I visited a machine builder that sells welding training cells to vocational schools. They want a six-axis welding robot arm on its own pedestal, 300 a year. It ships with a gripper, so that classes can practise handling cold workpieces before a torch is fitted.

- Payload is 6 kg at the flange, gripper included. Its centre of gravity lies up to 160 mm ahead of the flange and 60 mm off its axis. Another 10 kg of welding equipment rides on the elbow.
- Reach is 1,435 mm from the waist axis to the wrist centre.
- With the gripper pointing straight down, it must work over a 750 mm high table, from 800 to 1,200 mm from the waist axis.
- Workpieces are 60 to 70 mm wide and weigh up to 3 kg. They must stay held if the air fails.
- The waist turns through at least 300°, and the tool tips at least 110° either way.
- Waist, shoulder and elbow reach 135°/s, the wrist axes 400°/s.
- It returns to a taught point within 0.1 mm, approached from the same side.
- The whole weighs at most 320 kg, and the bare arm 220 kg, because schools lift it with a workshop crane.
- The foot stays within a 520 mm circle, on six M16 anchors at Ø420.
- The tool flange is ISO 9409-1-40-4-M6.
- Their cabinet supplies 400 V three-phase, 5 kW, through one size 16 B power plug and one 10 B signal plug. Air is 6 bar in 6 mm tube, and must lock off and empty.
- Expect spatter, dust and beginners. No joint may drop when power fails. If the software limits fail, the three main joints must stop from full speed with full payload, undamaged.
- A school technician must be able to reset each joint's zero with simple hand tools.

Their shop holds H7 at best on bores over 100 mm, and cannot grind gear teeth.

# The design

**What each joint has to hold**

1. With the arm stretched level, the payload loads the shoulder with 58.9 N × 1.415 m = 83 N·m, and the elbow equipment adds 98 N × 0.615 m = 60. I estimate 30 kg for the upper arm at 0.3 m, 35 kg for elbow and forearm at 0.65 m, and 7 kg for the wrist at 1.155 m: another 390 N·m. The total is about 530 N·m. The elbow holds about 100. The payload loads bend and roll with 58.9 N × 0.267 m = 16 N·m each, and the flange with 3.5.

**Getting over the table**

2. The links are 280 mm forward to the shoulder, then 615 and 540 mm, which gives 1,435. Standing on the floor, with its shoulder at 350 mm, the arm would need √(920² + 748²) = 1,186 mm to reach the table's far edge with the gripper down. The two links give 1,155. A 710 mm pedestal lifts the shoulder to 1,060 mm, and the same point is then 921 mm away. The near edge needs the elbow folded 127°; it folds 135°.

3. A parallel link would let the elbow motor sit on the turret. Somewhere in the elbow's 270° of travel, though, that linkage lies flat and carries no torque. I put the elbow motor at the elbow, and the shoulder's rating covers it without a balancer.

4. The three wrist motors stand behind the elbow. At the wrist, their 3.9 kg would load the shoulder with 44 N·m instead of 15. Their hood reaches 290 mm behind the elbow axis, so with a straight arm it lies along the upper arm. An upper arm in the same plane would block it. Mine runs down the right side, 5 mm clear of the hood.

**Six drives**

5. Cycloidal reducers carry the main joints on their own bearings; strain wave units keep the wrist small. From the shoulder outward the reducer, not the motor, sets the continuous rating.

| Axis | Ratio, motor to joint | Holds, N·m | Rated / peak, N·m | Speed |
|---|---|---|---|---|
| Waist | 121 | – | 400 / 1,000 | 200°/s |
| Shoulder | 121 | 530 | 780 / 1,500 | 165°/s |
| Elbow | 121 | 100 | 250 / 550 | 150°/s |
| Roll | 75 | 16 | 25 / 55 | 450°/s |
| Bend | 75 | 16 | 22 / 43 | 450°/s |
| Flange | 47 | 3.5 | 11 / 23 | 500°/s |

The waist motor turns at 33.3 × 121 = 4,030 rpm, of 5,000 allowed. Roll and bend motors run at 5,625 of 6,000.

6. A waist motor on the axis would block the cables, and cables round the outside would wrap. The motor therefore stands 99 mm off the axis and drives a hollow reducer through spur gears of 21 and 78 teeth. The elbow uses 27 and 89 teeth, which leaves the forearm's centre free for the wrist shafts.

7. Teeth that cannot be ground grow in hardening, so each gear is hobbed 0.08 mm thin. At the waist, 0.16 mm of play on a 78 mm radius, divided by 32.54, is 0.1 mm at the stretched flange. Accuracy therefore depends on approaching from one side.

**Stops that leave the sweep free**

8. Fixed waist buffers in the lug's path, each 90° long, would take 180° out of the sweep. Instead, a steel block slides in a gutter between two polyurethane buffers, under a keeper plate. The turret's lug passes over the buffers and meets only the block's nose, at ±167°. The stretched arm brings an estimated 575 J. A 43 × 34 × 240 mm buffer of 45 MPa has 274 N/mm, so it gives 65 mm at 18 kN.

9. At shoulder and elbow, a steel dog on the reducer runs in a groove of the upper arm with a buffer at each end. The shoulder's sees an estimated 30 kN at 0.102 m, or 3.1 kN·m. The same push shears the joint between arm and reducer, where twelve M10 screws at 44 kN, with friction of 0.15, hold 79 kN. Steel rings keep their heads out of the aluminium. The dog's own five M8 screws, tightened to the same stress, give 28 kN each and hold only 5 × 28 × 0.15 = 21 kN. The dog would slip in its holes, so it needs dowels through the reducer's flange into the turret, which aren't in the model yet.

**Iron below the shoulder, aluminium beyond**

10. Base and turret are ductile iron. Upper arm, elbow housing and forearm are A356; in iron they would weigh 2.6 times as much, all hanging from the shoulder. At 300 a year, sand moulds suit them, with drafted walls and about 3 mm of machining stock.

**Three shafts into one wrist**

11. Three concentric tubes, 32 × 25, 19 × 16 and 12 × 7 mm, run on ball bearings, each fixed at the wrist and floating behind. The outer turns the roll unit. The others pass through mitre gears and belts in the wrist's cheeks. The fork's root is cut as a wedge, so the head folds 123°.

**Cables, air and gripper**

12. The harness rises through the waist on 470 mm of free length: 165° / 0.47 m = 350° per metre. At the elbow it has 830 mm, or 160° per metre. It then enters the forearm's side through a hose.

13. Air passes a lockable exhaust valve, a regulator with reverse flow and a tank, so shutting the valve empties everything. The gripper's pads open to 80 mm and close to 56. Its spring must hold more than the 29 N that 3 kg weigh. When the wrist swings down at 450°/s, or 7.85 rad/s, the workpiece adds 3 kg × 7.85² × 0.31 m = 57 N, which makes 86 N. At a friction of 0.5, a spring of 60 N a jaw would hold only 60 N; this one gives 150 N a jaw and holds 150 N. Its housing stands in the adapter's hollow and adds no length, and a cylinder of 600 N opens the jaws against it. At 6 bar the cylinder helps the spring to close, and each jaw shuts with 300 + 150 = 450 N. When the air fails or empties, open jaws close by themselves with the spring's full force, so hands must stay out of them at all times, and be clear before the valve is shut.

14. While the gripper is shut, the controller must keep the pull of a 3 kg workpiece within 120 N, and slow joints that swing together to suit. One joint alone keeps its full speed: the stretched waist pulls with 70 N, the wrist with 86 N. Less the weight, 91 N are left at the wrist, of which √(91² − 57²) = 71 N can go into braking. That stops it from 450°/s in 0.1 s.

**Making**

- Sand cast and milled: base, turret, upper arm, elbow housing, forearm, wrist fork, wrist covers and turret cover. Reducer and main motor seats are H7.
- Laser-cut, sawn and welded S235: pedestal, with a hatch through which the waist motor comes out.
- Turned steel: wrist shafts, sleeves and flanges. Hobbed and hardened 16MnCr5: spur gears.
- Printed PA12: the cable guide, because no core could be drawn from its bend.
- Bought: motors, reducers, bearings, seals, belts, mitre gears, gripper, collision sensor, wire feeder and air units.

**Assembly and service**

1. Weld and anchor the pedestal. Fit reducer and motor to the base on the bench, then bolt it on.
2. Lay in the waist stop and its keeper; add turret, shoulder drive and upper arm.
3. Build the elbow on the bench and mount it; add forearm and motor carrier.
4. Insert the roll drive, then the fork with both inner shafts; add head, belts and idlers.
5. Add the wrist motors, elbow equipment and tool.
6. Lay the harness with the covers off, fill with grease and close up.

Each joint has a pair of notches for a 5 mm gauge at zero. Three M12 threads take lifting eyes.

**Check against the brief**

- Payload and elbow load: met for holding, on estimated masses. The gripper, with its adapter and collision sensor, weighs about 2.7 kg, which leaves 3.3 kg for work.
- Reach and table zone: met.
- Waist sweep 330°, tool tip ±123°: met.
- Speeds: met; slowest 150°/s in the main joints and 450°/s in the wrist.
- Repeat within 0.1 mm: to be tested.
- Mass: met by estimate, 281 kg whole and 192 kg bare.
- Foot Ø470, anchors, tool flange, plugs and air connection: met.
- 5 kW: to be tested. The motor ratings add up to 5.1 kW, so the cabinet must cap the sum.
- Power failure: every motor has a brake; holding to be tested.
- Air failure: met by the sums for 3 kg with any one joint at full speed, 86 N against the 150 N held; the grip is to be tested. At the controller's limit of 120 N, which is still to be set in the cabinet, the spring needs a friction of 0.4. An emergency stop drops the brakes, which the controller cannot soften; if the air has gone as well, the workpiece may slip. The pull under the brakes must be worked out, and that is to be tested too.
- Hard stops: missed at the shoulder until its dog is dowelled; the rest to be tested. Buffer stiffness is assumed, and the turret's neck may see about 200 MPa, which must be checked against the iron's grade before release.
- Spatter and dust: covers, seals and hoses are fitted; to be tested.
- Beginners: open. Nothing in the model keeps hands out of the jaws. The cell needs an interlocked fence that unlocks only when they are shut; I have yet to ask the builder whether it has one.
- Zero setting and shop limits: met.

Still open: the waist's twist is near what such wires bear, and the outer hose bends tighter than usual, on R38 at its gland, which must be moved or angled to widen the bend. The harness is a wearing part, and it carries 400 V and the arm's earth wires: before release a twist test must set the hours after which it is replaced, and the earth wires must be measured at every service. The waist stop cannot be adjusted.

design.py (build123d, millimetres) builds the pieces and their assembly, and ends with product, the parts list, where each made piece names the folder of its shop programs. Its other words: bodies: what moves as one, the first standing still; joins: how the copies of a body hold; joints: a tree, each at 0 in the pose drawn; stops: copies that meet at the end of a range; couples: gears, screws, belts and cables; order: each copy with the way it comes from, and how far; show: about six seconds of the product at work; stands: false if it is held, hung or bolted down; mounted: what a wall, door or bench holds; carries: the load of its use; yearly: how many are made in a year; spec: the ratings, loads, sizes and flows of such a product; drives: what moves each axis; tools: tool points with their payload; harnesses: wires and cables with their ends, holds and runs, cut to length; tolerances: datums, sizes and fits that matter, by piece. Part 1 of 6:

FILE: design.py
"""Six-axis welding arm on its pedestal: 6 kg payload, 1,435 mm to the wrist centre, fitted with a gripper.

Each link has its own frame, with X forward, Y to the robot's left and Z up.
A turned profile lists (diameter, z); a third number rounds that corner, or chamfers it if negative.
"""

import math
from functools import cache
from typing import NamedTuple

from build123d import *


# ---------------------------------------------------------------- places and features

WAYS = {"+X": (1, 0, 0), "-X": (-1, 0, 0), "+Y": (0, 1, 0), "-Y": (0, -1, 0), "+Z": (0, 0, 1), "-Z": (0, 0, -1)}
PITCH = {3: 0.5, 4: 0.7, 5: 0.8, 6: 1, 8: 1.25, 10: 1.5, 12: 1.75, 16: 2, 20: 2.5}
CLEARANCE = {3: 3.4, 4: 4.5, 5: 5.5, 6: 6.6, 8: 9, 10: 11, 16: 18, 20: 22}
CAP_HEAD = {3: (5.5, 2.5), 4: (7, 3), 5: (8.5, 4), 6: (10, 5), 8: (13, 6), 10: (16, 8), 20: (30, 17)}  # ISO 4762: head, key
BUTTON_HEAD = {4: (7.6, 2.5), 5: (9.5, 3), 6: (10.5, 4), 8: (14, 5)}  # ISO 7380: head, key
NUT = {4: (7, 3.2), 6: (10, 5.2)}  # ISO 4032: across, height
DRILL_POINT = 140
EDGE_BREAK = 0.5  # on large plates, and round the milled faces of the castings; smaller pieces are tumbled
HERE, OVER = Location(), Rot(180, 0, 0)


def spot(way, x=0, y=0, z=0):
    """A place on a face that looks this way."""
    return Plane((x, y, z), x_dir=(0, 1, 0) if way[1] == "X" else (1, 0, 0), z_dir=WAYS[way]).location


def up(height):
    return Pos(0, 0, height)


def turn(angle):
    return Rot(0, 0, angle)


def evenly(count, start=0):
    return [start + k * 360 / count for k in range(count)]


def circle(at, d, angles):
    return [at * turn(angle) * Pos(d / 2, 0) for angle in angles]


def spread(at, points):
    return [at * Pos(*point) for point in points]


def corners(at, width, height):
    return spread(at, [(i * width / 2, j * height / 2) for i, j in ((1, 1), (-1, 1), (-1, -1), (1, -1))])


class Drilled(NamedTuple):
    """Holes that go down from their places; a counterbore or spot face rises above them."""
    places: list
    d: float
    depth: float
    sink_d: float = 0
    sink: float = 0


class Tapped(NamedTuple):
    places: list
    d: float
    depth: float
    pitch: float
    through: bool = False


class Reamed(NamedTuple):
    places: list
    d: float
    depth: float


class Bored(NamedTuple):
    """A round seat that goes down from its place, with a lead-in chamfer."""
    at: Location
    d: float
    depth: float
    lead: float = 0


class Milled(NamedTuple):
    """A flat or a pocket: its floor lies at the place, and it is open for some height above."""
    at: Location
    width: float
    length: float
    r: float
    height: float


def faced(at, d, height=6):
    return Milled(at, d, d, d / 2, height)


def zero_notch(face, r):
    """Cut into a joint's face from this radius outward; a 5 mm gauge drops into the notches of both links when the axis is at zero"""
    return Milled(face * Pos(r + 8, 0, -4), 16, 5, 2.2, 4)


class Screws(NamedTuple):
    """Like screws on one link, placed under their heads; the grip is what they clamp."""
    link: str
    standard: str
    d: int
    length: float
    grip: float
    places: list

    def within(self, piece_at):
        return self._replace(places=[piece_at.inverse() * place for place in self.places])

    def holes(self, sink=0, depth=None, skip=0):
        sink_d = CAP_HEAD[self.d][0] + 1 if sink else 0
        return Drilled([place * up(-skip) for place in self.places], CLEARANCE[self.d], depth or self.grip - skip, sink_d, sink)

    def threads(self, through=0):
        depth = through or math.ceil(self.length - self.grip + 1.5 * PITCH[self.d])
        return Tapped([place * up(-self.grip) for place in self.places], self.d, depth, PITCH[self.d], bool(through))


# Screws in the reducers are of class 12.9; all screws and set screws go in with thread locker.
CAP, BUTTON, HEXAGON = "ISO4762", "ISO7380", "ISO4017"
SCREWS = {}

# ---------------------------------------------------------------- axes

PEDESTAL_H = 710
SHOULDER_X, SHOULDER_Z = 280, 350
UPPER_ARM_L, FOREARM_L, FLANGE_X = 615, 540, 100
HEADING, LEAN, DIP = -47, 2, 19
FOLD = 90 + DIP - LEAN  # the elbow, from straight
WAIST_RANGE, LEAN_BACK, LEAN_FORWARD, ELBOW_RANGE = 165, 65, 90, 135
ROLL_RANGE, BEND_RANGE, FLANGE_RANGE = 180, 123, 360

BASE = up(PEDESTAL_H) * turn(HEADING)
UPPER = BASE * Pos(SHOULDER_X, 0, SHOULDER_Z) * Rot(0, LEAN, 0)
FORE = UPPER * up(UPPER_ARM_L) * Rot(0, DIP - LEAN, 0)
WRIST = FORE * Pos(FOREARM_L, 0, 0)
FRAME = {"floor": HERE, "base": BASE, "turret": BASE, "upper arm": UPPER, "forearm": FORE, "fork": WRIST, "head": WRIST, "tool": WRIST,
         "rotor 1": BASE, "centre gear 1": BASE, "rotor 2": BASE, "rotor 3": FORE, "centre gear 3": FORE, "left jaw": WRIST, "right jaw": WRIST}

# ---------------------------------------------------------------- drive units


class Motor(NamedTuple):
    """An AC servo motor; its flange lies on z = 0 and its shaft points up."""
    name: str
    grams: int
    frame: float
    length: float
    flange: float
    pilot: float
    pilot_h: float
    pcd: float
    screw: int
    shaft: float
    shaft_l: float
    socket: tuple  # across, long
    sockets: tuple  # mouths for power and feedback


class Cycloidal(NamedTuple):
    """A cycloidal reducer; its case flange lies on z = 0 and its carrier looks up."""
    name: str
    grams: int
    ratio: float
    flange_d: float
    flange: float
    pcd: float
    angles: list
    pilot: float
    pilot_h: float
    body: float
    carrier: float
    face: float


class Gears(NamedTuple):
    module: float
    pinion: int
    wheel: int

    @property
    def distance(self):
        return self.module * (self.pinion + self.wheel) / 2


MOTOR_1 = Motor("AC servo motor 130 frame, 400 V 1.5 kW, 4.8 N m, to 5000 rpm, with shaft seal, 24 V brake and absolute encoder", 7200, 130, 150, 14, 110, 6, 145, 8, 22, 38,
                (30, 36), (spot("-Y", 85, -21, -100), spot("-Y", 85, -21, -134)))
MOTOR_2 = Motor("AC servo motor 130 frame, 400 V 2 kW, 9.5 N m, to 4000 rpm, with shaft seal, 24 V brake and absolute encoder", 9800, 130, 195, 14, 110, 6, 145, 8, 22, 38,
                (30, 36), (spot("+Z", 85, 19, -128), spot("+Z", 85, -19, -128)))
MOTOR_3 = Motor("AC servo motor 80 frame, 400 V 1 kW, 3.2 N m, to 5000 rpm, with shaft seal, 24 V brake and absolute encoder", 3400, 80, 135, 8, 70, 3, 90, 6, 19, 38,
                (16, 20), (spot("+Y", 47, 10, -92), spot("+Y", 47, 10, -120)))
WRIST_MOTOR = Motor("AC servo motor 60 frame, 400 V 200 W, 0.64 N m, to 6000 rpm, with 24 V brake and absolute encoder", 1300, 60, 110, 6, 50, 3, 70, 4, 11, 25,
                    (14, 20), (spot("+Z", 36, 13, -86), spot("+Z", 36, -13, -86)))

REDUCER_1 = Cycloidal("cycloidal reducer, hollow, size 50C, 32.54 to 1, 490 N m, sealed, with main bearings", 14600, 32.54, 222, 22, 204, evenly(8, 22.5), 182, 14, 176, 160, 48)
REDUCER_2 = Cycloidal("cycloidal reducer, size 80E, 121 to 1, 784 N m, sealed, with main bearings", 13100, 121, 222, 22, 204, evenly(16, 270), 182, 20, 176, 160, 48)
REDUCER_3 = Cycloidal("cycloidal reducer, hollow, size 27C, 36.57 to 1, 265 N m, sealed, with main bearings", 8500, 36.57, 186, 20, 168, evenly(8, 22.5), 146, 14, 140, 126, 46)
GEARS_1, GEARS_3 = Gears(2, 21, 78), Gears(1.5, 27, 89)
BACKLASH = 0.08

# The offset input of axes 1 and 3, in depths below the reducer's seat.
WHEEL_TOP, WHEEL_W, WHEEL_BORE, WHEEL_PCD = 21, 16, 66, 86
CHAMBER_DEPTH, MOTOR_DEPTH, POCKET_ROOF = 40, 58, 9
PINION_SEAT, PINION_W = 19, 20  # from the motor's flange
KEY_W, KEY_L, KEY_SUNK, KEYWAY = 6, 16, 3.5, 2.8  # DIN 6885
RECESS = 3  # pilot of a carrier in its link
PILOT_PLAY = 0.12  # off the spigots of forearm and motor carrier
SEAT_FIT = "H7"  # ISO 286, for the h7 pilots of the main reducers and their motors
OFFSET_ZONE, COAXIAL_ZONE = 0.05, 0.035  # for a motor's axis beside its reducer's, and in line with it
BEARINGS = {"6812": (60, 78, 10), "6810": (50, 65, 7), "6806": (30, 42, 7), "6803": (17, 26, 5), "6001": (12, 28, 8), "698": (8, 19, 6), "688": (8, 16, 5), "MR128": (8, 12, 3.5)}
SEAT = {size: d - 0.01 for size, (_, d, _) in BEARINGS.items()}  # M7, for the outer rings
FLOATING_SEAT = {size: d + 0.01 for size, (_, d, _) in BEARINGS.items()}  # H7, for outer rings that slide
FLOAT = 1  # room for that each way
TUBE_SEAL, ROLL_SEAL, STUB_SEAL, ROD_SEAL = (50, 62, 5), (100, 110, 5), (20, 28, 4), (8, 14, 4)
CORD, GROOVE_W, GROOVE_H = 2, 2.8, 1.6  # O-rings in face grooves
THIN_CORD, THIN_GROOVE_W, THIN_GROOVE_H = 1.5, 2, 1.2  # O-rings in the wrist
CARRIER_RING, TUBE_RING, TUBE_RING_CHAMFER = 86, 53.5, 2.7  # bores of the O-rings on the carriers and under the cable tube's flange

REDUCER_1_AT = spot("+Z", z=215)
REDUCER_2_AT = spot("-Y", SHOULDER_X, -50, SHOULDER_Z)
REDUCER_3_AT = spot("-Y", y=-95)
CARRIER_2_AT = spot("-Y", y=REDUCER_2_AT.position.Y)
CARRIER_3_AT = spot("-Y", y=REDUCER_3_AT.position.Y, z=UPPER_ARM_L)
MOTOR_1_AT = REDUCER_1_AT * Pos(GEARS_1.distance, 0, -MOTOR_DEPTH) * turn(-90)
MOTOR_2_AT = REDUCER_2_AT * up(-CHAMBER_DEPTH) * turn(180)
MOTOR_3_AT = REDUCER_3_AT * Pos(0, -GEARS_3.distance, -MOTOR_DEPTH) * turn(90)
ROTOR_1_AT = MOTOR_1_AT * turn(-90)  # a pinion's tooth points at a gap of its wheel
CENTRE_1_AT, CENTRE_3_AT = REDUCER_1_AT * turn(180 / GEARS_1.wheel), REDUCER_3_AT * turn(90)
WHEEL_AT = up(-WHEEL_TOP - WHEEL_W)
CARRIERS = {1: (REDUCER_1, REDUCER_1_AT), 2: (REDUCER_2, CARRIER_2_AT), 3: (REDUCER_3, CARRIER_3_AT)}
CARRIER_PCD = {1: 104, 2: 130, 3: 104}
WEB = 16  # of a link, under the carrier screws
CLAMP_RING, CLAMP_RING_T = {2: (111, 148), 3: (87, 122)}, 5  # steel rings spread the screws' 44 kN over the aluminium
LINK_DOWEL = (8, 16)
DOWEL_SLOT = (8.02, 10, 3.5, 9)  # across, long, corner, deep; it points at the axis, so the pilot centres a link and the dowel only clocks it


def case_screws(link, reducer, at):
    return Screws(link, CAP, 8, 35, reducer.flange, circle(at * up(reducer.flange), reducer.pcd, reducer.angles))


def motor_screws(link, motor, length, *places):
    return Screws(link, CAP, motor.screw, length, motor.flange, [p for at in places for p in circle(at * up(-motor.flange) * OVER, motor.pcd, evenly(4, 45))])


def carrier_screws(link, axis, angles, ring=0):
    reducer, at = CARRIERS[axis]
    return Screws(link, CAP, 10, 30 + ring, WEB + ring, circle(at * up(reducer.face + WEB + ring), CARRIER_PCD[axis], angles))


class Stop(NamedTuple):
    """A steel dog under some of a reducer's case screws. Its tooth runs in a groove of the upper arm, which has a buffer at each end."""
    screws: int
    sweep: tuple  # of the tooth over the axis's range
    depth: float  # of the groove
    reach: float  # arc from the tooth's middle, as it meets a buffer, to the groove's end


# The buffers are of 60 Shore D, 110 MPa, and give a quarter of their length to the loaded arm at full speed, with its rotor and its weight.
STOPS = {2: Stop(5, (-LEAN_BACK, LEAN_FORWARD), 47, 57),  # takes 340 J in 23 mm, at 30 kN
         3: Stop(3, (90 - ELBOW_RANGE, 90 + ELBOW_RANGE), 15, 36)}  # takes 55 J in 10 mm, at 11 kN
DOG_FOOT, DOG_SEAT, DOG_TOOTH, DOG_PLAY = 18, 10, 24, 1.5
BUFFER_PLAY, BUFFER_PROUD, STOP_GROOVE_R = 3.5, 3, 10.5
OVERRUN = {1: 2, 2: 1, 3: 1}  # degrees past an axis's range before its stop is met

CASE = {1: case_screws("base", REDUCER_1, REDUCER_1_AT), 2: case_screws("turret", REDUCER_2, REDUCER_2_AT), 3: case_screws("forearm", REDUCER_3, REDUCER_3_AT)}
SCREWS["Case screw 1"] = CASE[1]
for axis, stop in STOPS.items():
    screws, beside = CASE[axis], stop.screws // 2
    SCREWS[f"Case screw {axis}"] = screws._replace(places=screws.places[beside + 1:-beside])
    SCREWS[f"Dog screw {axis}"] = screws._replace(length=screws.length + DOG_SEAT, grip=screws.grip + DOG_SEAT,
                                                  places=[screws.places[k] * up(DOG_SEAT) for k in range(-beside, beside + 1)])
WHEEL_SCREWS = Screws("", CAP, 5, 16, 10, circle(up(-WHEEL_TOP - 10) * OVER, WHEEL_PCD, evenly(6)))
WASHER_T = 3
for axis, centre_at, motor_at in ((1, CENTRE_1_AT, MOTOR_1_AT), (3, CENTRE_3_AT, MOTOR_3_AT)):
    SCREWS[f"Wheel screw {axis}"] = WHEEL_SCREWS._replace(link=f"centre gear {axis}", places=[centre_at * p for p in WHEEL_SCREWS.places])
    SCREWS[f"Pinion screw {axis}"] = Screws(f"rotor {axis}", CAP, 6, 16, WASHER_T + 1, [motor_at * up(PINION_SEAT + PINION_W + WASHER_T)])
INPUT_GEAR_TOP = 36
SCREWS["Pinion screw 2"] = Screws("rotor 2", CAP, 6, 50, 38, [REDUCER_2_AT * up(INPUT_GEAR_TOP)])
SCREWS["Motor screw 1"] = motor_screws("base", MOTOR_1, 25, MOTOR_1_AT)
SCREWS["Motor screw 2"] = motor_screws("turret", MOTOR_2, 25, MOTOR_2_AT)
SCREWS["Motor screw 3"] = motor_screws("forearm", MOTOR_3, 20, MOTOR_3_AT)
SCREWS["Carrier screw 1"] = carrier_screws("turret", 1, evenly(12, 105))
SCREWS["Carrier screw 2"] = carrier_screws("upper arm", 2, evenly(12, 105), CLAMP_RING_T)
SCREWS["Carrier screw 3"] = carrier_screws("upper arm", 3, [a for a in evenly(12) if a % 180 != 90], CLAMP_RING_T)  # the cable guide lies between the two groups
LINK_DOWELS = {axis: at * Pos(0, CARRIER_PCD[axis] / 2, reducer.face) for axis, (reducer, at) in CARRIERS.items()}
# Grease goes in at a plug on the motor's side, through the discs and main bearings, and out through the carrier and its link.
OUTLET_D = 5
OUTLETS = {axis: at * turn(angle) * Pos(r, 0, reducer.face + WEB) for (axis, (reducer, at)), (r, angle) in zip(CARRIERS.items(), ((39, 0), (36, 60), (36, 60)))}
ZERO_R = {1: 184.5, 2: 122, 3: 95}  # roots of the zero notches
PLUGS = {1: spread(REDUCER_1_AT * up(-MOTOR_DEPTH) * OVER, [(-30, 62), (-30, -62)]),
         2: spread(REDUCER_2_AT * up(-CHAMBER_DEPTH) * OVER, [(0, 78), (0, -78)]),
         3: spread(REDUCER_3_AT * up(-MOTOR_DEPTH) * OVER, [(52, 28), (-52, 28)])}

# ---------------------------------------------------------------- pedestal

FOOT_D, FOOT_BORE, FOOT_T = 470, 300, 25
PIPE_D, PIPE_WALL = 355.6, 8
HEAD_T, HEAD_BORE, HEAD_STEP = 24, 240, (340, 1)  # bore and step
PIPE_L = PEDESTAL_H - FOOT_T - HEAD_T
HATCH_HEADING, HATCH_ARC, HATCH_T, HATCH_Z = -45, 120, 3, (245, 675)
HATCH_WINDOW, HEAD_NOTCH = (180, 260, 30), (342, 224)  # the waist motor comes out through these
ANCHOR_WASHER = (17, 30, 3)
ANCHOR_GRIP = FOOT_T + ANCHOR_WASHER[2]  # the anchors end at the floor
SCREWS["Anchor bolt"] = Screws("floor", HEXAGON, 16, ANCHOR_GRIP, ANCHOR_GRIP, circle(up(ANCHOR_GRIP), 420, evenly(6)))
SCREWS["Hatch screw"] = Screws("floor", BUTTON, 6, 10, HATCH_T, [turn(HATCH_HEADING + side * (HATCH_ARC / 2 - 6)) * spot("+X", PIPE_D / 2 + HATCH_T, 0, z)
                                                                  for side in (-1, 1) for z in (HATCH_Z[0] + 20, sum(HATCH_Z) / 2, HATCH_Z[1] - 20)])
PIPE_AT = up(FOOT_T) * turn(HATCH_HEADING)
HATCH_AT = up(HATCH_Z[0]) * turn(HATCH_HEADING)

# ---------------------------------------------------------------- base

STOCK, DRAFT = 3, 1.5  # on all sand castings
BASE_H, RIM_D = REDUCER_1_AT.position.Z, 406
BASE_BARREL = [(0, -STOCK), (RIM_D, -STOCK), (RIM_D - 2, 24, 4), (384, 26, 4), (376, BASE_H + STOCK), (0, BASE_H + STOCK)]
BASE_ROOM = [(0, -STOCK), (366, -STOCK), (360, 161, 6), (0, 161)]
GUTTER_Z = 175
BASE_TROUGH = [(255, GUTTER_Z, 3), (356, GUTTER_Z, 3), (359, BASE_H + STOCK), (252, BASE_H + STOCK)]
BASE_DRAINS = Drilled([turn(angle) * spot("+X", 190, 0, GUTTER_Z + 5) for angle in (46, 228)], 9, 16)  # they lead outward
FLOOR_HOLES = Tapped(circle(up(GUTTER_Z), 304, [30, 150, 210, 330]), 10, 14, 1, True)  # they bolt the casting down for milling, and are plugged
FLOOR_PLUG, FLOOR_PLUG_SUNK = (10, 8), 1

WAIST_STOP_AT = up(GUTTER_Z) * turn(180)
WAIST_STOP_R, WAIST_STOP_ARC, WAIST_STOP_H = (131, 174), 50, 38.5
STOP_NOSE_R, STOP_NOSE_ARC, STOP_NOSE_H = (143, 165), 9, 17.5
WAIST_BUFFER_ARC, WAIST_BUFFER_H, STOP_WALL_ARC = 90, 34, 9
STOP_WALL_FROM = WAIST_STOP_ARC / 2 + WAIST_BUFFER_ARC
KEEPER_AT = WAIST_STOP_AT * up(BASE_H - GUTTER_Z)
KEEPER_R, KEEPER_T, KEEPER_SLOT_R, KEEPER_SLOT_ARC = (111.5, 179), 6, (139, 170), 72
TURRET_LUG_ARC, TURRET_LUG_Z = 2 * (180 - WAIST_RANGE - OVERRUN[1]) - STOP_NOSE_ARC, BASE_H + KEEPER_T + 3
SCREWS["Keeper screw"] = Screws("base", BUTTON, 6, 16, KEEPER_T, circle(KEEPER_AT * up(KEEPER_T), 240, [-118, -85, -55, -28, -12, 0, 12, 28, 55, 85, 118]))

LUG_PCD, LUG_D, LUG_H = 430, 56, 40
BOX_BACK, BOX_HALF, BOX_H, BOX_WALL, BOX_STOCK = -232, 122, 200, 12, 5.5
PANEL_W, PANEL_H, PANEL_T = 216, 164, 4  # the connector plate
PANEL_AT = spot("-X", BOX_BACK, 0, 104) * turn(180)
SOCKET_T, SOCKET_BACK = 4, 16


class Socket(NamedTuple):
    """A rectangular heavy-duty bulkhead housing."""
    at: Location
    flange: tuple
    holes: tuple
    cutout: tuple
    contacts: tuple  # columns, rows


POWER_SOCKET = Socket(PANEL_AT * Pos(48, -36, PANEL_T), (113, 43), (103, 32), (82, 35), (8, 4))  # size 16 B
SIGNAL_SOCKET = Socket(PANEL_AT * Pos(-58, -36, PANEL_T), (93, 43), (83, 32), (61, 35), (7, 6))  # size 10 B
SOCKETS = [POWER_SOCKET, SIGNAL_SOCKET]
INLET_AT, EARTH_AT = spread(PANEL_AT * up(PANEL_T), [(-70, 0), (70, 0)])
INLET_BACK, INLET_H, EXHAUST_VALVE = 18, 14, (20, 28)
PIPE_THREAD = (9.73, 0.907, 7)  # G1/8: diameter, pitch, length
RING_LUG_T = 1  # an earth wire's lug, with its toothed washer
EARTH_BAR, EARTH_BAR_HOLES, EARTH_WAYS, EARTH_PITCH = (98, 12, 8), 84, 9, 6
EARTH_SPACER, EARTH_STUD_L = (6.4, 12, 12), 32
EARTH_BAR_AT = EARTH_AT * Pos(-EARTH_BAR_HOLES / 2, 0, -PANEL_T - EARTH_SPACER[2]) * OVER
EARTH_MOUTH = spot("+Y", 0, EARTH_BAR[1] / 2, 3)  # the wires go in from below; the clamping screws look away from the plate
EARTH_LUG_AT = EARTH_BAR_AT * Pos(EARTH_BAR_HOLES / 2, 0, EARTH_BAR[2])
BOARD_W, BOARD_H, BOARD_T, BOARD_GAP = 160, 46, 1.6, 10
BOARD_AT = PANEL_AT * Pos(0, 38, -BOARD_GAP) * Rot(0, 180, 0)
BOARD_HOLES = spread(HERE, [(i * (BOARD_W / 2 - 5), j * (BOARD_H / 2 - 5)) for i in (-1, 0, 1) for j in (-1, 1)])
ENCODER_JACKS = {1: -56, 2: -36, 3: -16, 4: 18, 5: 38, 6: 58}  # along the board
TRUNK_NETS = ["+5V_IN", "GND", *(f"SD{axis}{side}" for axis in ENCODER_JACKS for side in "PN"), "SCREEN"]
BATTERY_BOX, BATTERY_BOX_WALL = (68, 124, 32), 2.5
BATTERY_BOX_FILLET = BATTERY_BOX_WALL / 2  # in its inside corners
BATTERY_BOX_AT = spot("-Y", -189, -BOX_HALF, 116)
BATTERY = (36, 56, 20)
BATTERY_AT, LEAD_HOLE_AT = spread(BATTERY_BOX_AT, [(0, -17), (0, 32)])
DOWEL_D, DOWEL_L = 10, 24
DOWELS = circle(HERE, 384, [60, -60])
SCREWS["Base bolt"] = Screws("base", CAP, 20, 60, LUG_H, circle(up(LUG_H), LUG_PCD, evenly(3)))
SCREWS["Panel screw"] = Screws("base", BUTTON, 5, 12, PANEL_T, [*corners(PANEL_AT * up(PANEL_T), 184, 148), *spread(PANEL_AT * up(PANEL_T), [(0, 74), (0, -74)])])
SCREWS["Socket screw"] = Screws("base", CAP, 4, 8, SOCKET_T, [p for socket in SOCKETS for p in corners(socket.at * up(SOCKET_T), *socket.holes)])
SCREWS["Earth bar screw"] = Screws("base", CAP, 6, 25, EARTH_BAR[2] + EARTH_SPACER[2], [EARTH_LUG_AT * Pos(-EARTH_BAR_HOLES, 0)])
SCREWS["Board screw"] = Screws("base", CAP, 3, 6, BOARD_T, [BOARD_AT * up(BOARD_T) * p for p in BOARD_HOLES])
SCREWS["Battery box screw"] = Screws("base", CAP, 4, 10, 3, corners(BATTERY_BOX_AT * up(3), BATTERY_BOX[0] - 14, BATTERY_BOX[1] - 14))
SCREWS["Battery screw"] = Screws("base", CAP, 3, 8, 3, spread(BATTERY_AT * up(3), [(23, 0), (-23, 0)]))


def encoder_nets(axis):
    return ["+5V", "GND", "VBAT", "GND", f"SD{axis}P", f"SD{axis}N", "SCREEN"]


# ---------------------------------------------------------------- turret

SKIRT_Z = BASE_H + 2
DECK_Z = BASE_H + REDUCER_1.face + WEB
TURRET_DISC = [(0, SKIRT_Z - STOCK), (386, SKIRT_Z - STOCK), (386, 240, 7), (296, 249, 10), (280, 278, 12), (0, 288)]
SKIRT_BORE = {1: 236, 2: 234, 3: 198}  # room round the case flanges
INNER_SKIRT_Z = SKIRT_Z + 11  # above the keeper's screws
TURRET_RELIEF = [(0, SKIRT_Z - STOCK), (364, SKIRT_Z - STOCK), (362, 230, 5), (260, 240, 5), (259, INNER_SKIRT_Z), (0, INNER_SKIRT_Z)]
DRUM_D, DRUM_BORE, DRUM_MOUTH = 256, 236, 110
NECK = [(40, SKIRT_Z - 2), (200, SKIRT_Z - 2), (290, 226), (290, 350), (186, 430), (40, 282)]
NECK_Y, NECK_BLEND = (-46, 96), 8
TROUGH_X, TROUGH_W, TROUGH_R, TROUGH_WALL, TROUGH_TOP = (-204, 76), 152, 24, 12, 310
TROUGH_L, TROUGH_MID = TROUGH_X[1] - TROUGH_X[0], sum(TROUGH_X) / 2
NECK_ROOM = [(TROUGH_X[1], 273, 8), (130, 273, 6), (130, 250, 8), (270, 244), (270, 350), (192, 418), (TROUGH_X[1], 299, 8)]
# The trough's front wall ties the neck to the deck; the shoulder motor's cables pass it in a slot with round ends
NECK_SLOT, NECK_SLOT_AT = (40, 20), spot("+X", TROUGH_X[1], 30, 293)
NECK_GUSSET = [(62, -72), (104, NECK_Y[0] + 2), (66, NECK_Y[0] + 14)]  # leads the neck's right wall into the trough's
WELL_X, WELL_FLOOR = -130, 251  # the deep end of the cable trough
WELL_DRAINS = Drilled([*circle(up(WELL_FLOOR), 296, [162, 180, 198]), *circle(up(WELL_FLOOR), 340, [164, 180, 196])], 9, 20)
GASKET_T, GASKET_SET = 2, 1.6  # keeps spatter and dust out from above; the trough is open below
LID_T, LID_WALL = 6, 5
LID_AT = spot("+Z", TROUGH_MID, 0, TROUGH_TOP + GASKET_SET)
LID_DOME = [(LID_T - 1, -188, 62, 126, 24), (22, -130, 56, 112, 36), (36, -90, 44, 88, 36), (42, -62, 28, 56, 24)]  # z, x from, x to, width, corner
SCREWS["Lid screw"] = Screws("turret", CAP, 5, 16, LID_T + GASKET_SET,
                             spread(LID_AT * up(LID_T), [*((x, s * (TROUGH_W - TROUGH_WALL) / 2) for x in (-110, 0, 110) for s in (1, -1)),
                                                         *((s * (TROUGH_L - TROUGH_WALL) / 2, 0) for s in (-1, 1))]))
CABLE_TUBE = [(44, -129, 1), (50, -129, -1), (50, -16), (54, -16, -0.5), (54, 0), (80, 0, -0.5), (80, 5, -0.5), (44, 5, 4)]
SCREWS["Cable tube screw"] = Screws("turret", BUTTON, 4, 12, 5, circle(up(DECK_Z + 5), 68, evenly(4, 45)))
EYE_X, EYE_Y, EYE_Z, EYE_RIB_W = 30, TROUGH_W / 2 + 32, 296, 40  # an eye sweeps 27 mm as it is screwed in
LIFTING_EYES = [*(spot("+Z", EYE_X, y, EYE_Z) for y in (-EYE_Y, EYE_Y)), spot("+Z", SHOULDER_X, -21, SHOULDER_Z + DRUM_D / 2 - 3)]  # for DIN 580 M12 eye bolts
TURRET_EARTH_AT = spot("+Z", -88, 32, DECK_Z + 9)

# ---------------------------------------------------------------- upper arm

ARM_FACE, ARM_PARTING = -197, -112
ARM_HUB = {  # (diameter, distance from the arm's middle plane)
    2: [(0, 49), (253, 49), (257, -ARM_PARTING, 40), (244, 172, 30), (194, STOCK - ARM_FACE), (0, STOCK - ARM_FACE)],
    3: [(0, 94), (216, 94), (218, -ARM_PARTING, 30), (212, 178, 22), (168, STOCK - ARM_FACE), (0, STOCK - ARM_FACE)]}
HUB_MOUTH, HUB_CAP, HUB_CAP_T = {2: 152, 3: 126}, {2: 184, 3: 158}, 2
HUB_ROOM = {
    2: [(0, 117), (234, 117, 6), (224, 166, 16), (186, 186, 6), (HUB_MOUTH[2], 186, 3), (HUB_MOUTH[2], STOCK - ARM_FACE), (0, STOCK - ARM_FACE)],
    3: [(0, 160), (128, 160), (132, 162), (194, 162, 4), (192, 174, 6), (162, 186, 6), (HUB_MOUTH[3], 186, 3), (HUB_MOUTH[3], STOCK - ARM_FACE), (0, STOCK - ARM_FACE)]}
HUB_AT = {2: spot("-Y"), 3: spot("-Y", z=UPPER_ARM_L)}
BEAM = [(50, 60, 101, -64), (140, 57, 97, -64), (295, 53, 91, -99), (575, 50, 66, -99)]  # z, half widths at the outer face and at the parting, inner face
BEAM_FACE, BEAM_WALL, ARM_BLEND = -193, 9, 16
ARM_WINDOWS, ARM_WINDOW = (180, 462), (44, 100)
ARM_EARTH_AT = CARRIER_2_AT * up(REDUCER_2.face + WEB)
SCREWS["Earth screw"] = Screws("upper arm", CAP, 5, 8, RING_LUG_T, [ARM_EARTH_AT * up(RING_LUG_T)])
for axis in HUB_AT:
    SCREWS[f"Cap screw {axis}"] = Screws("upper arm", BUTTON, 5, 12, HUB_CAP_T, circle(HUB_AT[axis] * up(HUB_CAP_T - ARM_FACE), HUB_CAP[axis] - 16, evenly(4, 45)))

# ---------------------------------------------------------------- elbow housing and forearm

ELBOW_D, ELBOW_ROOM_D, ELBOW_LEFT = 202, 172, 108
BARREL_D, BARREL_BORE, BARREL_X = 188, 150, (-110, 115)
SPIGOT_D, SPIGOT_L = 156, 5
POD_W, POD_Z, POD_R, POD_WALL = 148, -162, 26, 14  # the motor's pod under the elbow
RIB_X, RIB_Y, RIB_TOP = 55, (-72, 96), 104
ELBOW_COVER_T = 3
ELBOW_COVER_AT = spot("+Y", y=ELBOW_LEFT) * turn(180)
SCREWS["Elbow cover screw"] = Screws("forearm", BUTTON, 4, 10, ELBOW_COVER_T,
                                     [*circle(ELBOW_COVER_AT * up(ELBOW_COVER_T), 185, [0, 60, 120, 180]),
                                      *spread(ELBOW_COVER_AT * up(ELBOW_COVER_T), [(66, -85), (-66, -85), (40, -154), (-40, -154)])])
GROMMET_HOLE = 22
GROMMET_AT = ELBOW_COVER_AT * Pos(45, 45)
ELBOW_EARTH_AT = spot("+Y", -34, MOTOR_3_AT.position.Y + 8, 54)
for name, link, at in (("Turret", "turret", TURRET_EARTH_AT), ("Elbow", "forearm", ELBOW_EARTH_AT)):
    SCREWS[f"{name} earth screw"] = Screws(link, CAP, 5, 10, RING_LUG_T, [at * up(RING_LUG_T)])

NOSE_X, NOSE_D, WAVE_4_X = 430, 120, 400
CONE_AT, CONE_FLANGE = spot("+X"), 12
CONE_ROOT = BARREL_X[1] + CONE_FLANGE
CONE = [(0, BARREL_X[1] - SPIGOT_L - STOCK), (BARREL_D + 2 * STOCK, BARREL_X[1] - SPIGOT_L - STOCK), (BARREL_D + 2 * STOCK, CONE_ROOT + 2), (160, CONE_ROOT + 4),
        (110, 404, 6), (NOSE_D, 412, 3), (NOSE_D, NOSE_X + STOCK), (0, NOSE_X + STOCK)]
CONE_ROOM = [(0, BARREL_X[1] - SPIGOT_L - STOCK), (140, BARREL_X[1] - SPIGOT_L - STOCK), (140, 150), (100, 372, 8), (68, 384), (68, WAVE_4_X + STOCK),
             (90, WAVE_4_X + STOCK), (96, NOSE_X + STOCK), (0, NOSE_X + STOCK)]
NOSE_BOSS_X, NOSE_BOSS_R = 414, 66
NOSE_CLAMP_X = 400  # behind what the tool sweeps at full bend
NOSE_BOSSES = [CONE_AT * turn(angle) * spot("+X", NOSE_BOSS_R - 2, 0, NOSE_BOSS_X) for angle in evenly(4)[1:]]
SMALL_DOWEL = (6, 12)
FOREARM_DOWEL_AT = CONE_AT * Pos(0, 87, BARREL_X[1])
SCREWS["Forearm screw"] = Screws("forearm", CAP, 6, 25, CONE_FLANGE, circle(CONE_AT * up(CONE_ROOT), 174, evenly(8, 22.5)))

# ---------------------------------------------------------------- wrist motors and long shafts

CARRIER_AT, CARRIER_WALL, CARRIER_RIM = spot("-X", BARREL_X[0]), 10, 29
HOOD_T, HOOD_START, HOOD_L, HOOD_R = 1.5, 16, 164, 14
CARRIER_HUB, GUARD_D, GUARD_BORE, GUARD_FIT, GUARD_SEAT, GUARD_L = 14, 40, 35, 38, 16, 310
SHAFT_GUARD = [(GUARD_BORE, -GUARD_SEAT), (GUARD_FIT - 0.05, -GUARD_SEAT, -0.5), (GUARD_FIT - 0.05, 0),
               (GUARD_D, 0), (GUARD_D, GUARD_L), (GUARD_BORE, GUARD_L)]
CARRIER_SEAT = CARRIER_WALL - BEARINGS["6806"][2] - FLOAT
MOTOR_CARRIER = [(GUARD_FIT, -CARRIER_HUB, -0.5), (50, -CARRIER_HUB, -0.5), (50, -SPIGOT_L),
                 (SPIGOT_D - PILOT_PLAY, -SPIGOT_L, -0.8), (SPIGOT_D - PILOT_PLAY, 0), (BARREL_D, 0, -0.5), (BARREL_D, HOOD_START - 0.5, -0.5),
                 (BARREL_D - 2 * HOOD_T - 0.4, HOOD_START - 0.5), (BARREL_D - 2 * HOOD_T - 0.4, CARRIER_RIM, -1), (164, CARRIER_RIM, -0.5), (164, CARRIER_WALL),
                 (FLOATING_SEAT["6806"], CARRIER_WALL, -0.5), (FLOATING_SEAT["6806"], CARRIER_SEAT), (GUARD_FIT, CARRIER_SEAT)]
CABLE_HOLES = circle(CARRIER_AT * up(CARRIER_WALL), 114, [-90, 30])
BELT_WALL = CARRIER_AT * up(CARRIER_WALL)
SCREWS["Motor carrier screw"] = Screws("forearm", CAP, 5, 25, 15, circle(CARRIER_AT * up(15), 172, evenly(6)))
SCREWS["Hood screw"] = Screws("forearm", BUTTON, 4, 10, HOOD_T, [CARRIER_AT * turn(a) * spot("+X", BARREL_D / 2, 0, 23.5) for a in evenly(4, 45)])

BELT_PITCH, BELT_W, BELT_LAND, BELT_BACK, BELT_TOOTH = 3, 6, 0.38, 0.8, 1.15  # 3GT
TRACK_W, PULLEY_FLANGE, PULLEY_BOSS, CLAMP_HUB, PIN_HUB = 8, 0.75, 1, 7, (16, 5.5)
CLAMP_WALL, CLAMP_SLIT = 6.5, 1
PULLEY_FOOT = TRACK_W / 2 + CLAMP_HUB + PULLEY_BOSS  # from the belt's middle
CROSS_LEVEL, PULLEY_PIN = PULLEY_BOSS + TRACK_W / 2, (TRACK_W + PIN_HUB[1]) / 2
CROSS_PULLEY_L = PULLEY_BOSS + TRACK_W + PIN_HUB[1]
PIN_D = 2.5
MOTOR_TEETH, ROLL_TEETH, SHAFT_TEETH, CROSS_TEETH = 32, 48, 30, 20
STAGES = {4: (90, 55, 12), 5: (210, 54, 28), 6: (330, 54, 37)}  # heading round the forearm, centre distance, level of the belt
BRACKET_T, BRACKET_GAP, BRACKET_EAR, BRACKET_WASHER = 8, 8, 39, (5.3, 10, 1)
SPACER = (5.3, 20)
STANDOFF_STUD = {3: 4, 6: 8}


def pitch_radius(teeth):
    return teeth * BELT_PITCH / (2 * math.pi)


def stage_at(axis):
    """On the motor's axis, level with its belt; X points outward."""
    heading, distance, level = STAGES[axis]
    return BELT_WALL * turn(heading) * Pos(distance, 0, level)


def ears(at):
    return spread(at, [(0, side * BRACKET_EAR) for side in (1, -1)])


WRIST_MOTOR_AT = {axis: stage_at(axis) * up(BRACKET_GAP + BRACKET_T) * OVER * turn(side) for axis, side in ((4, 90), (5, -90), (6, 90))}
SPACERS = {axis: ears(stage_at(axis) * up(-STAGES[axis][2])) for axis in STAGES}
SCREWS["Wrist motor screw"] = motor_screws("forearm", WRIST_MOTOR, 14, *WRIST_MOTOR_AT.values())
for (axis, (_, _, level)), length in zip(STAGES.items(), (40, 55, 65)):
    seat = BRACKET_GAP + BRACKET_T + BRACKET_WASHER[2]
    SCREWS[f"Bracket screw {axis}"] = Screws("forearm", CAP, 5, length, level + seat, ears(stage_at(axis) * up(seat)))


def hub_screw(bore, z=-(TRACK_W + CLAMP_HUB) / 2):
    """It draws a slit hub shut."""
    return Screws("", CAP, 3, 10, 4 + CLAMP_SLIT / 2, [spot("+Y", bore / 2 + 3, 4, z)])


MITRE_TEETH, MITRE_MODULE, MITRE_FACE, MITRE_BACK, MITRE_HUB, MITRE_PIN, MITRE_TOE = 24, 1, 5, 21, 20, 17, 9.5
APEX = {5: -75.9, 6: -71.3}  # of the mitre pairs behind the wrist centre; with the idlers they suit belts of 213 and 204

# Three tubes run one inside the other, on ball bearings only. Each is located at the wrist, and its rear bearing floats.
# They whirl at 16,000, 9,200 and 6,900 rpm, and run at up to 3,750, 6,000 and 4,170.
ROLL_TUBE, BEND_TUBE, FLANGE_TUBE = (25, 32), (16, 19), (7, 12)
RUN_OUT = 0.2  # the inner two are straightened to this; at full speed their bows then take 0.35 of the 2 mm between them
ROLL_JOURNAL, BEND_JOURNAL, ROD_D = (BEARINGS[size][0] for size in ("6806", "6803", "698"))
SHRINK, TUBE_SHRINK = 0.02, 0.04
GEAR_SEAT_D, GEAR_SEAT_L = 12, 19.5
BEND_STUB_L, BEND_STUB_IN, GEAR_STUB_L, PULLEY_STUB_L, STUB_IN, STUB_TIP = 80, 18, 128, 49, 26, 3
BEND_STUB_D, BEND_SOCKET, JOURNAL_BORE, JOURNAL_L = 20, 18, 14, 14
BELT_X = {axis: BELT_WALL.position.X - level for axis, (_, _, level) in STAGES.items()}
BEND_STUB_AT = spot("+X", FOREARM_L + APEX[5] - MITRE_TOE - BEND_STUB_L)
GEAR_STUB_AT, PULLEY_STUB_AT = spot("+X", FOREARM_L + APEX[6] + MITRE_BACK + STUB_TIP - GEAR_STUB_L), spot("+X", BELT_X[6] - PULLEY_FOOT)
JOURNAL_AT = spot("+X", BELT_X[5] + 3)
SHAFT_4_AT, SHAFT_5_AT, SHAFT_6_AT = spot("+X", BELT_X[4] - TRACK_W / 2), JOURNAL_AT * up(JOURNAL_L), PULLEY_STUB_AT * up(PULLEY_STUB_L - STUB_IN)
SHAFT_4_L = WAVE_4_X - 30 - SHAFT_4_AT.position.X
SHAFT_5_L = BEND_STUB_AT.position.X + BEND_STUB_IN - SHAFT_5_AT.position.X
SHAFT_6_L = GEAR_STUB_AT.position.X + STUB_IN - SHAFT_6_AT.position.X
SHAFT_4 = [(FLOATING_SEAT["6803"], 0, -0.3), (ROLL_JOURNAL, 0, -0.5), (ROLL_JOURNAL, 23), (ROLL_TUBE[1], 23, -0.3), (ROLL_TUBE[1], SHAFT_4_L - 15, -0.3),
           (ROLL_JOURNAL, SHAFT_4_L - 15), (ROLL_JOURNAL, SHAFT_4_L, -0.5), (ROLL_TUBE[0], SHAFT_4_L), (ROLL_TUBE[0], 5 + FLOAT), (FLOATING_SEAT["6803"], 5 + FLOAT)]
JOURNAL = [(JOURNAL_BORE, 0), (BEND_JOURNAL, 0, -0.4), (BEND_JOURNAL, JOURNAL_L + BEND_STUB_IN, -0.4), (JOURNAL_BORE, JOURNAL_L + BEND_STUB_IN)]
SHAFT_5 = [(BEND_JOURNAL - TUBE_SHRINK, 0, -0.3), (BEND_TUBE[1], 0), (BEND_TUBE[1], SHAFT_5_L - BEND_STUB_IN - 1),
           (BEND_SOCKET + TUBE_SHRINK, SHAFT_5_L - BEND_STUB_IN - 1), (BEND_SOCKET + TUBE_SHRINK, SHAFT_5_L, -0.4), (BEND_TUBE[0], SHAFT_5_L),
           (BEND_TUBE[0], BEND_STUB_IN), (BEND_JOURNAL - TUBE_SHRINK, BEND_STUB_IN)]
STUB_BEARING_END = BEND_STUB_IN + BEARINGS["688"][2]
STUB_SEAL_END = STUB_BEARING_END + 1 + ROD_SEAL[2]
STUB_TRACK = (42, 54)
BEND_STUB = [(BEND_SOCKET, 0, -0.3), (BEND_STUB_D, 0, -0.5), (BEND_STUB_D, STUB_TRACK[1], -1), (16, STUB_TRACK[1], 0.5), (16, BEND_STUB_L - GEAR_SEAT_L),
             (GEAR_SEAT_D, BEND_STUB_L - GEAR_SEAT_L), (GEAR_SEAT_D, BEND_STUB_L, -0.4), (9, BEND_STUB_L), (9, STUB_SEAL_END), (ROD_SEAL[1], STUB_SEAL_END),
             (ROD_SEAL[1], STUB_BEARING_END, -0.3), (SEAT["688"], STUB_BEARING_END), (SEAT["688"], BEND_STUB_IN), (BEND_SOCKET, BEND_STUB_IN)]
STUB_PILOT, STUB_PILOT_IN = ROD_D - 0.2, STUB_IN + 2  # each end of the inner tube is drilled, then reamed H7 for its stub
STUB_SOCKET = [(ROD_D, 0), (ROD_D, STUB_IN), (STUB_PILOT, STUB_IN), (STUB_PILOT, STUB_PILOT_IN), (FLANGE_TUBE[0], STUB_PILOT_IN + 0.2)]
SHAFT_6 = [STUB_SOCKET[0], (FLANGE_TUBE[1], 0, -0.5), (FLANGE_TUBE[1], SHAFT_6_L, -0.5), *((d, SHAFT_6_L - z) for d, z in STUB_SOCKET), *STUB_SOCKET[:0:-1]]

# ---------------------------------------------------------------- wrist

WAVE_4_AT = spot("+X", WAVE_4_X)
WAVE_4 = [(41, -25), (74, -25, -0.8), (74, 0), (95, 0), (95, 8), (74, 8), (74, 16, -0.5), (62.2, 16), (62.2, 2), (66, 2), (66, -18), (41, -18)]
WAVE_4_OUTPUT = [(27, 19), (62, 19, -0.5), (62, 2.2), (51, 2.2), (51, -17), (50, -17), (50, 6), (27, 6)]
COUPLING_D, COUPLING_Z = ROLL_JOURNAL + 2 * CLAMP_WALL, -44 + CLAMP_HUB / 2
WAVE_4_INPUT = [(ROLL_JOURNAL, -44), (COUPLING_D, -44), (COUPLING_D, -27), (40.8, -27), (40.8, -17), (49.6, -17), (49.6, -8), (26.8, -8), (26.8, 18),
                (21, 18), (21, -30), (ROLL_JOURNAL, -30)]
ROLL_FLANGE_AT, ROLL_FLANGE_T = spot("+X", WAVE_4_X + 19 - FOREARM_L), 12
FORK_X = ROLL_FLANGE_AT.position.X + ROLL_FLANGE_T
SHIM = (20.1, 27.9, 0.5)  # DIN 988, chosen so that the roll flange's spigot clamps the outer ring of the bend shaft's bearing
SHIM_AT = spot("+X", APEX[5] - MITRE_BACK - BEARINGS["6001"][2] - SHIM[2])
SPIGOT_END = SHIM_AT.position.X - ROLL_FLANGE_AT.position.X
ROLL_FLANGE = [(STUB_SEAL[1], 0, -0.5), (62, 0), (62, -2, -0.4), (100, -2, -1), (100, ROLL_FLANGE_T, -0.5), (27.96, ROLL_FLANGE_T), (27.96, SPIGOT_END, -0.4),
               (23, SPIGOT_END, -0.3), (23, 1 + STUB_SEAL[2]), (STUB_SEAL[1], 1 + STUB_SEAL[2])]
KNUCKLE_R, NECK_HALF, CHEEK, GAP = 48, 33, 43, 34
FORK_COLLAR = [(0, FORK_X - STOCK), (104, FORK_X - STOCK), (104, -93, 4), (91, -88, 6), (66, -62), (0, -62)]  # steep where the counterbores run out
FORK_ROOT = 33.5  # from the head's axis at full bend
SLEEVE_D, SLEEVE_END = 26, 49
SLEEVE_SEAL_Z = MITRE_BACK + 7  # behind the inner bearing
SLEEVE_BORE = [(SEAT["698"], SLEEVE_END, -0.3), (SEAT["698"], SLEEVE_END - 6), (16, SLEEVE_END - 6), (16, SLEEVE_END - 7), (12, SLEEVE_END - 7),
               (12, SLEEVE_SEAL_Z + ROD_SEAL[2]), (ROD_SEAL[1], SLEEVE_SEAL_Z + ROD_SEAL[2]), (ROD_SEAL[1], SLEEVE_SEAL_Z, -0.3), (16, SLEEVE_SEAL_Z),
               (16, MITRE_BACK + 6), (SEAT["698"], MITRE_BACK + 6), (SEAT["698"], MITRE_BACK, -0.3)]
SLEEVE_RING, FORK_RING = 23, 32  # bores of the O-rings
RING_Z = {"sleeve": 39, "trunnion": 29, "reducer": -5}  # their grooves

SLEEVE = [(SLEEVE_D - 0.03, MITRE_BACK, -0.5), (SLEEVE_D - 0.03, CHEEK), (30, CHEEK), (30, SLEEVE_END, -0.5), *SLEEVE_BORE]
HEAD_R, HEAD_HALF, HEAD_FRONT, HEAD_NOSE, HEAD_NOSE_D = 36, 32, 36, 50, 62
TRUNNION = [(SLEEVE_D - 0.03, MITRE_BACK, -0.5), (SLEEVE_D - 0.03, HEAD_HALF), (50, HEAD_HALF, -0.5), (50, CHEEK), (53, CHEEK), (53, CHEEK + 1.5, -0.3),
            (SLEEVE_D, CHEEK + 1.5), (SLEEVE_D, SLEEVE_END, -0.5), *SLEEVE_BORE]
CROSS_AT = {5: spot("+Y", APEX[5]), 6: spot("-Y", APEX[6]), 7: spot("-Y")}  # the third cross shaft lies on axis 5
HALF_TOOTH = turn(180 / MITRE_TEETH)
CROSS_SHAFT = (MITRE_TOE, SLEEVE_END + CROSS_PULLEY_L)
# Each shaft leaves the mitre gears' two chambers through a lip seal, and each joint has an O-ring; they bear the 0.2 bar of the warm wrist.
# A third of each chamber is filled with semi-fluid grease at these plugs
WRIST_PLUGS = {"fork": [spot("+Z", -74, 0, 35), spot("-Z", -74, 0, -35)], "head": [spot("+Z", 0, -12, 31), spot("-Z", 0, -12, -31)]}
WAVE_5_AT, WAVE_5_FACE = spot("-Y", y=SLEEVE_END), 18
WAVE_5 = [(12.2, 0), (79, 0, -0.5), (79, 6), (62, 6), (62, 28, -0.8), (48.2, 28), (48.2, 5), (12.2, 5)]
WAVE_5_OUTPUT = [(0, 31), (48, 31, -0.4), (48, 19), (44, 19), (44, 6), (43, 6), (43, 20), (0, 20)]
WAVE_5_INPUT = [(0, -CROSS_PULLEY_L), (8, -CROSS_PULLEY_L, -0.4), (8, 0), (12, 0), (12, 6), (42.6, 6), (42.6, 13), (0, 13)]
WAVE_6_AT = spot("+X", HEAD_NOSE)
WAVE_6 = [(10.2, -28), (SLEEVE_D, -28, -0.5), (SLEEVE_D, 0), (62, 0), (62, 23, -0.5), (42.2, 23), (42.2, 3), (10.2, 3)]
WAVE_6_OUTPUT = [(0, 29), (42, 29, -0.4), (42, 17), (39, 17), (39, 4), (38, 4), (38, 19), (0, 19)]
WAVE_6_INPUT = [(0, -40.5), (8, -40.5, -0.4), (8, -29), (10, -29), (10, 4), (37.6, 4), (37.6, 11), (0, 11)]
TOOL_FLANGE_AT = spot("+X", FLANGE_X)
TOOL_FLANGE_L = 23
TOOL_FLANGE = [(0, -TOOL_FLANGE_L), (50, -TOOL_FLANGE_L, -0.5), (50, 0, -0.8), (0, 0)]  # ISO 9409-1-40-4-M6
COVER_TAIL, COVER_SEAT = -74, 13
COVER_DOME = [(-2, 48, 24), (4, 47.4, 23.7), (10, 45.4, 23.2), (17, 39, 21.8), (22.5, 26, 17), (25, 12, 9)]  # z, radius at the wrist, radius at the tail
COVER_AT = [spot("+Y", y=CHEEK), spot("-Y", y=-CHEEK)]
IDLER_X, IDLER_D, IDLER_W, BELT_SAG = -46, 20, 7, 6.4  # a roller on a slotted arm tensions each belt in the cheeks
IDLER_ARM_W, IDLER_ARM_T, IDLER_TRAVEL, IDLER_SCREW_Y = 11, 4, 3, (-3.2, -14)
IDLER_Y = pitch_radius(CROSS_TEETH) + BELT_BACK - BELT_SAG + IDLER_D / 2
IDLER_Z = SLEEVE_END - CHEEK + CROSS_LEVEL - IDLER_W / 2 - IDLER_ARM_T
IDLER_ARM_AT = [at * Pos(IDLER_X, 0) for at in COVER_AT]
SCREWS["Idler screw"] = Screws("fork", CAP, 3, 10, IDLER_ARM_T, [at * Pos(0, y, IDLER_ARM_T) for at in IDLER_ARM_AT for y in IDLER_SCREW_Y])
SLEEVE_SCREWS = [spot("+Z", APEX[axis], side * 32, SLEEVE_D / 2) for axis, side in ((5, 1), (6, -1))]
SCREWS["Roll unit screw"] = Screws("forearm", CAP, 3, 16, 8, circle(WAVE_4_AT * up(8), 84, evenly(12, 15)))
SCREWS["Roll flange screw"] = Screws("fork", CAP, 4, 12, 6, circle(ROLL_FLANGE_AT * up(6), 46, evenly(8, 22.5)))
SCREWS["Fork screw"] = Screws("fork", CAP, 5, 20, 11, circle(spot("+X", FORK_X + 11), 86, [a + b for a in (90, 270) for b in (-22, 0, 22)]))
SCREWS["Bend unit screw"] = Screws("fork", CAP, 4, 12, 6, circle(WAVE_5_AT * OVER, 71, evenly(6, 30)))
SCREWS["Trunnion screw"] = Screws("head", CAP, 4, 70, CHEEK + 1.5 + WAVE_5_FACE, circle(CROSS_AT[7] * up(CHEEK + 1.5), 40, evenly(6)[1:]))
SCREWS["Flange unit screw"] = Screws("head", CAP, 3, 30, 23, circle(WAVE_6_AT * up(23), 55, evenly(6, 30)))
SCREWS["Tool flange screw"] = Screws("tool", CAP, 4, 16, 10, circle(TOOL_FLANGE_AT * up(-11), 17, evenly(6)))
COVER_SCREWS = Screws("fork", CAP, 3, 20, COVER_SEAT, spread(up(COVER_SEAT), [(-64, 23), (-64, -23), (43, 0)]))
SCREWS["Wrist cover screw"] = COVER_SCREWS._replace(places=[at * p for at in COVER_AT for p in COVER_SCREWS.places])

# ---------------------------------------------------------------- tool

SENSOR_L, ADAPTER_L = 52, 46
SENSOR = [(0, -5), (25, -5, -0.5), (25, 0), (66, 0, -3), (72, 6), (72, 40), (68, 41), (68, 44), (72, 45), (72, SENSOR_L, -1), (25, SENSOR_L), (25, SENSOR_L - 4), (0, SENSOR_L - 4)]
ADAPTER_AT = TOOL_FLANGE_AT * up(SENSOR_L)
ADAPTER = [(16, -3, -0.5), (24.96, -3, -0.5), (24.96, 0), (72, 0, -0.5), (72, 6), (88, 12), (88, ADAPTER_L, -1), (40, ADAPTER_L, -0.5), (40, 8), (16, 8)]
GRIPPER_AT, GRIPPER = ADAPTER_AT * up(ADAPTER_L), (100, 52, 46)
SPRING_HOUSING = (38, 34)  # across, deep; it stands in the adapter's hollow
JAW_X, JAW, JAW_STROKE = 36, (20, 20, 36), 12
RACK, JAW_PINION_D = (27, 4, 6), 12  # they keep the jaws in step
SENSOR_SOCKET = turn(225) * Pos(45, 0, 19)
FINGER_T, PAD_T = 8, 6
FINGER = [(0, 12, 3), (98, 4, 4), (102, -34, 3), (38, -34, 10), (38, -90, 3), (0, -90, 3)]
PAD = [(24, 8, 3), (96, 2, 3), (99, -32, 3), (24, -32, 3)]
FINGER_X = GRIPPER_AT.position.X + GRIPPER[2] + 2
FINGER_Y = JAW_X + JAW[0] / 2
FINGER_HOLES = [(5, 0), (15, 0)]
FINGER_AT = [spot("-Y", FINGER_X, y) for y in (FINGER_Y + FINGER_T, -FINGER_Y)]
PAD_AT = [spot("-Y", FINGER_X, y) for y in (FINGER_Y, PAD_T - FINGER_Y)]
GRIPPER_PORTS = [spot("-Z", GRIPPER_AT.position.X + 22, y, -GRIPPER[1] / 2) for y in (14, 42)]
TOOL_DOWEL = circle(TOOL_FLANGE_AT, 40, [90])
SCREWS["Sensor screw"] = Screws("tool", CAP, 6, 20, 12, circle(TOOL_FLANGE_AT * up(12), 40, evenly(4, 45)))
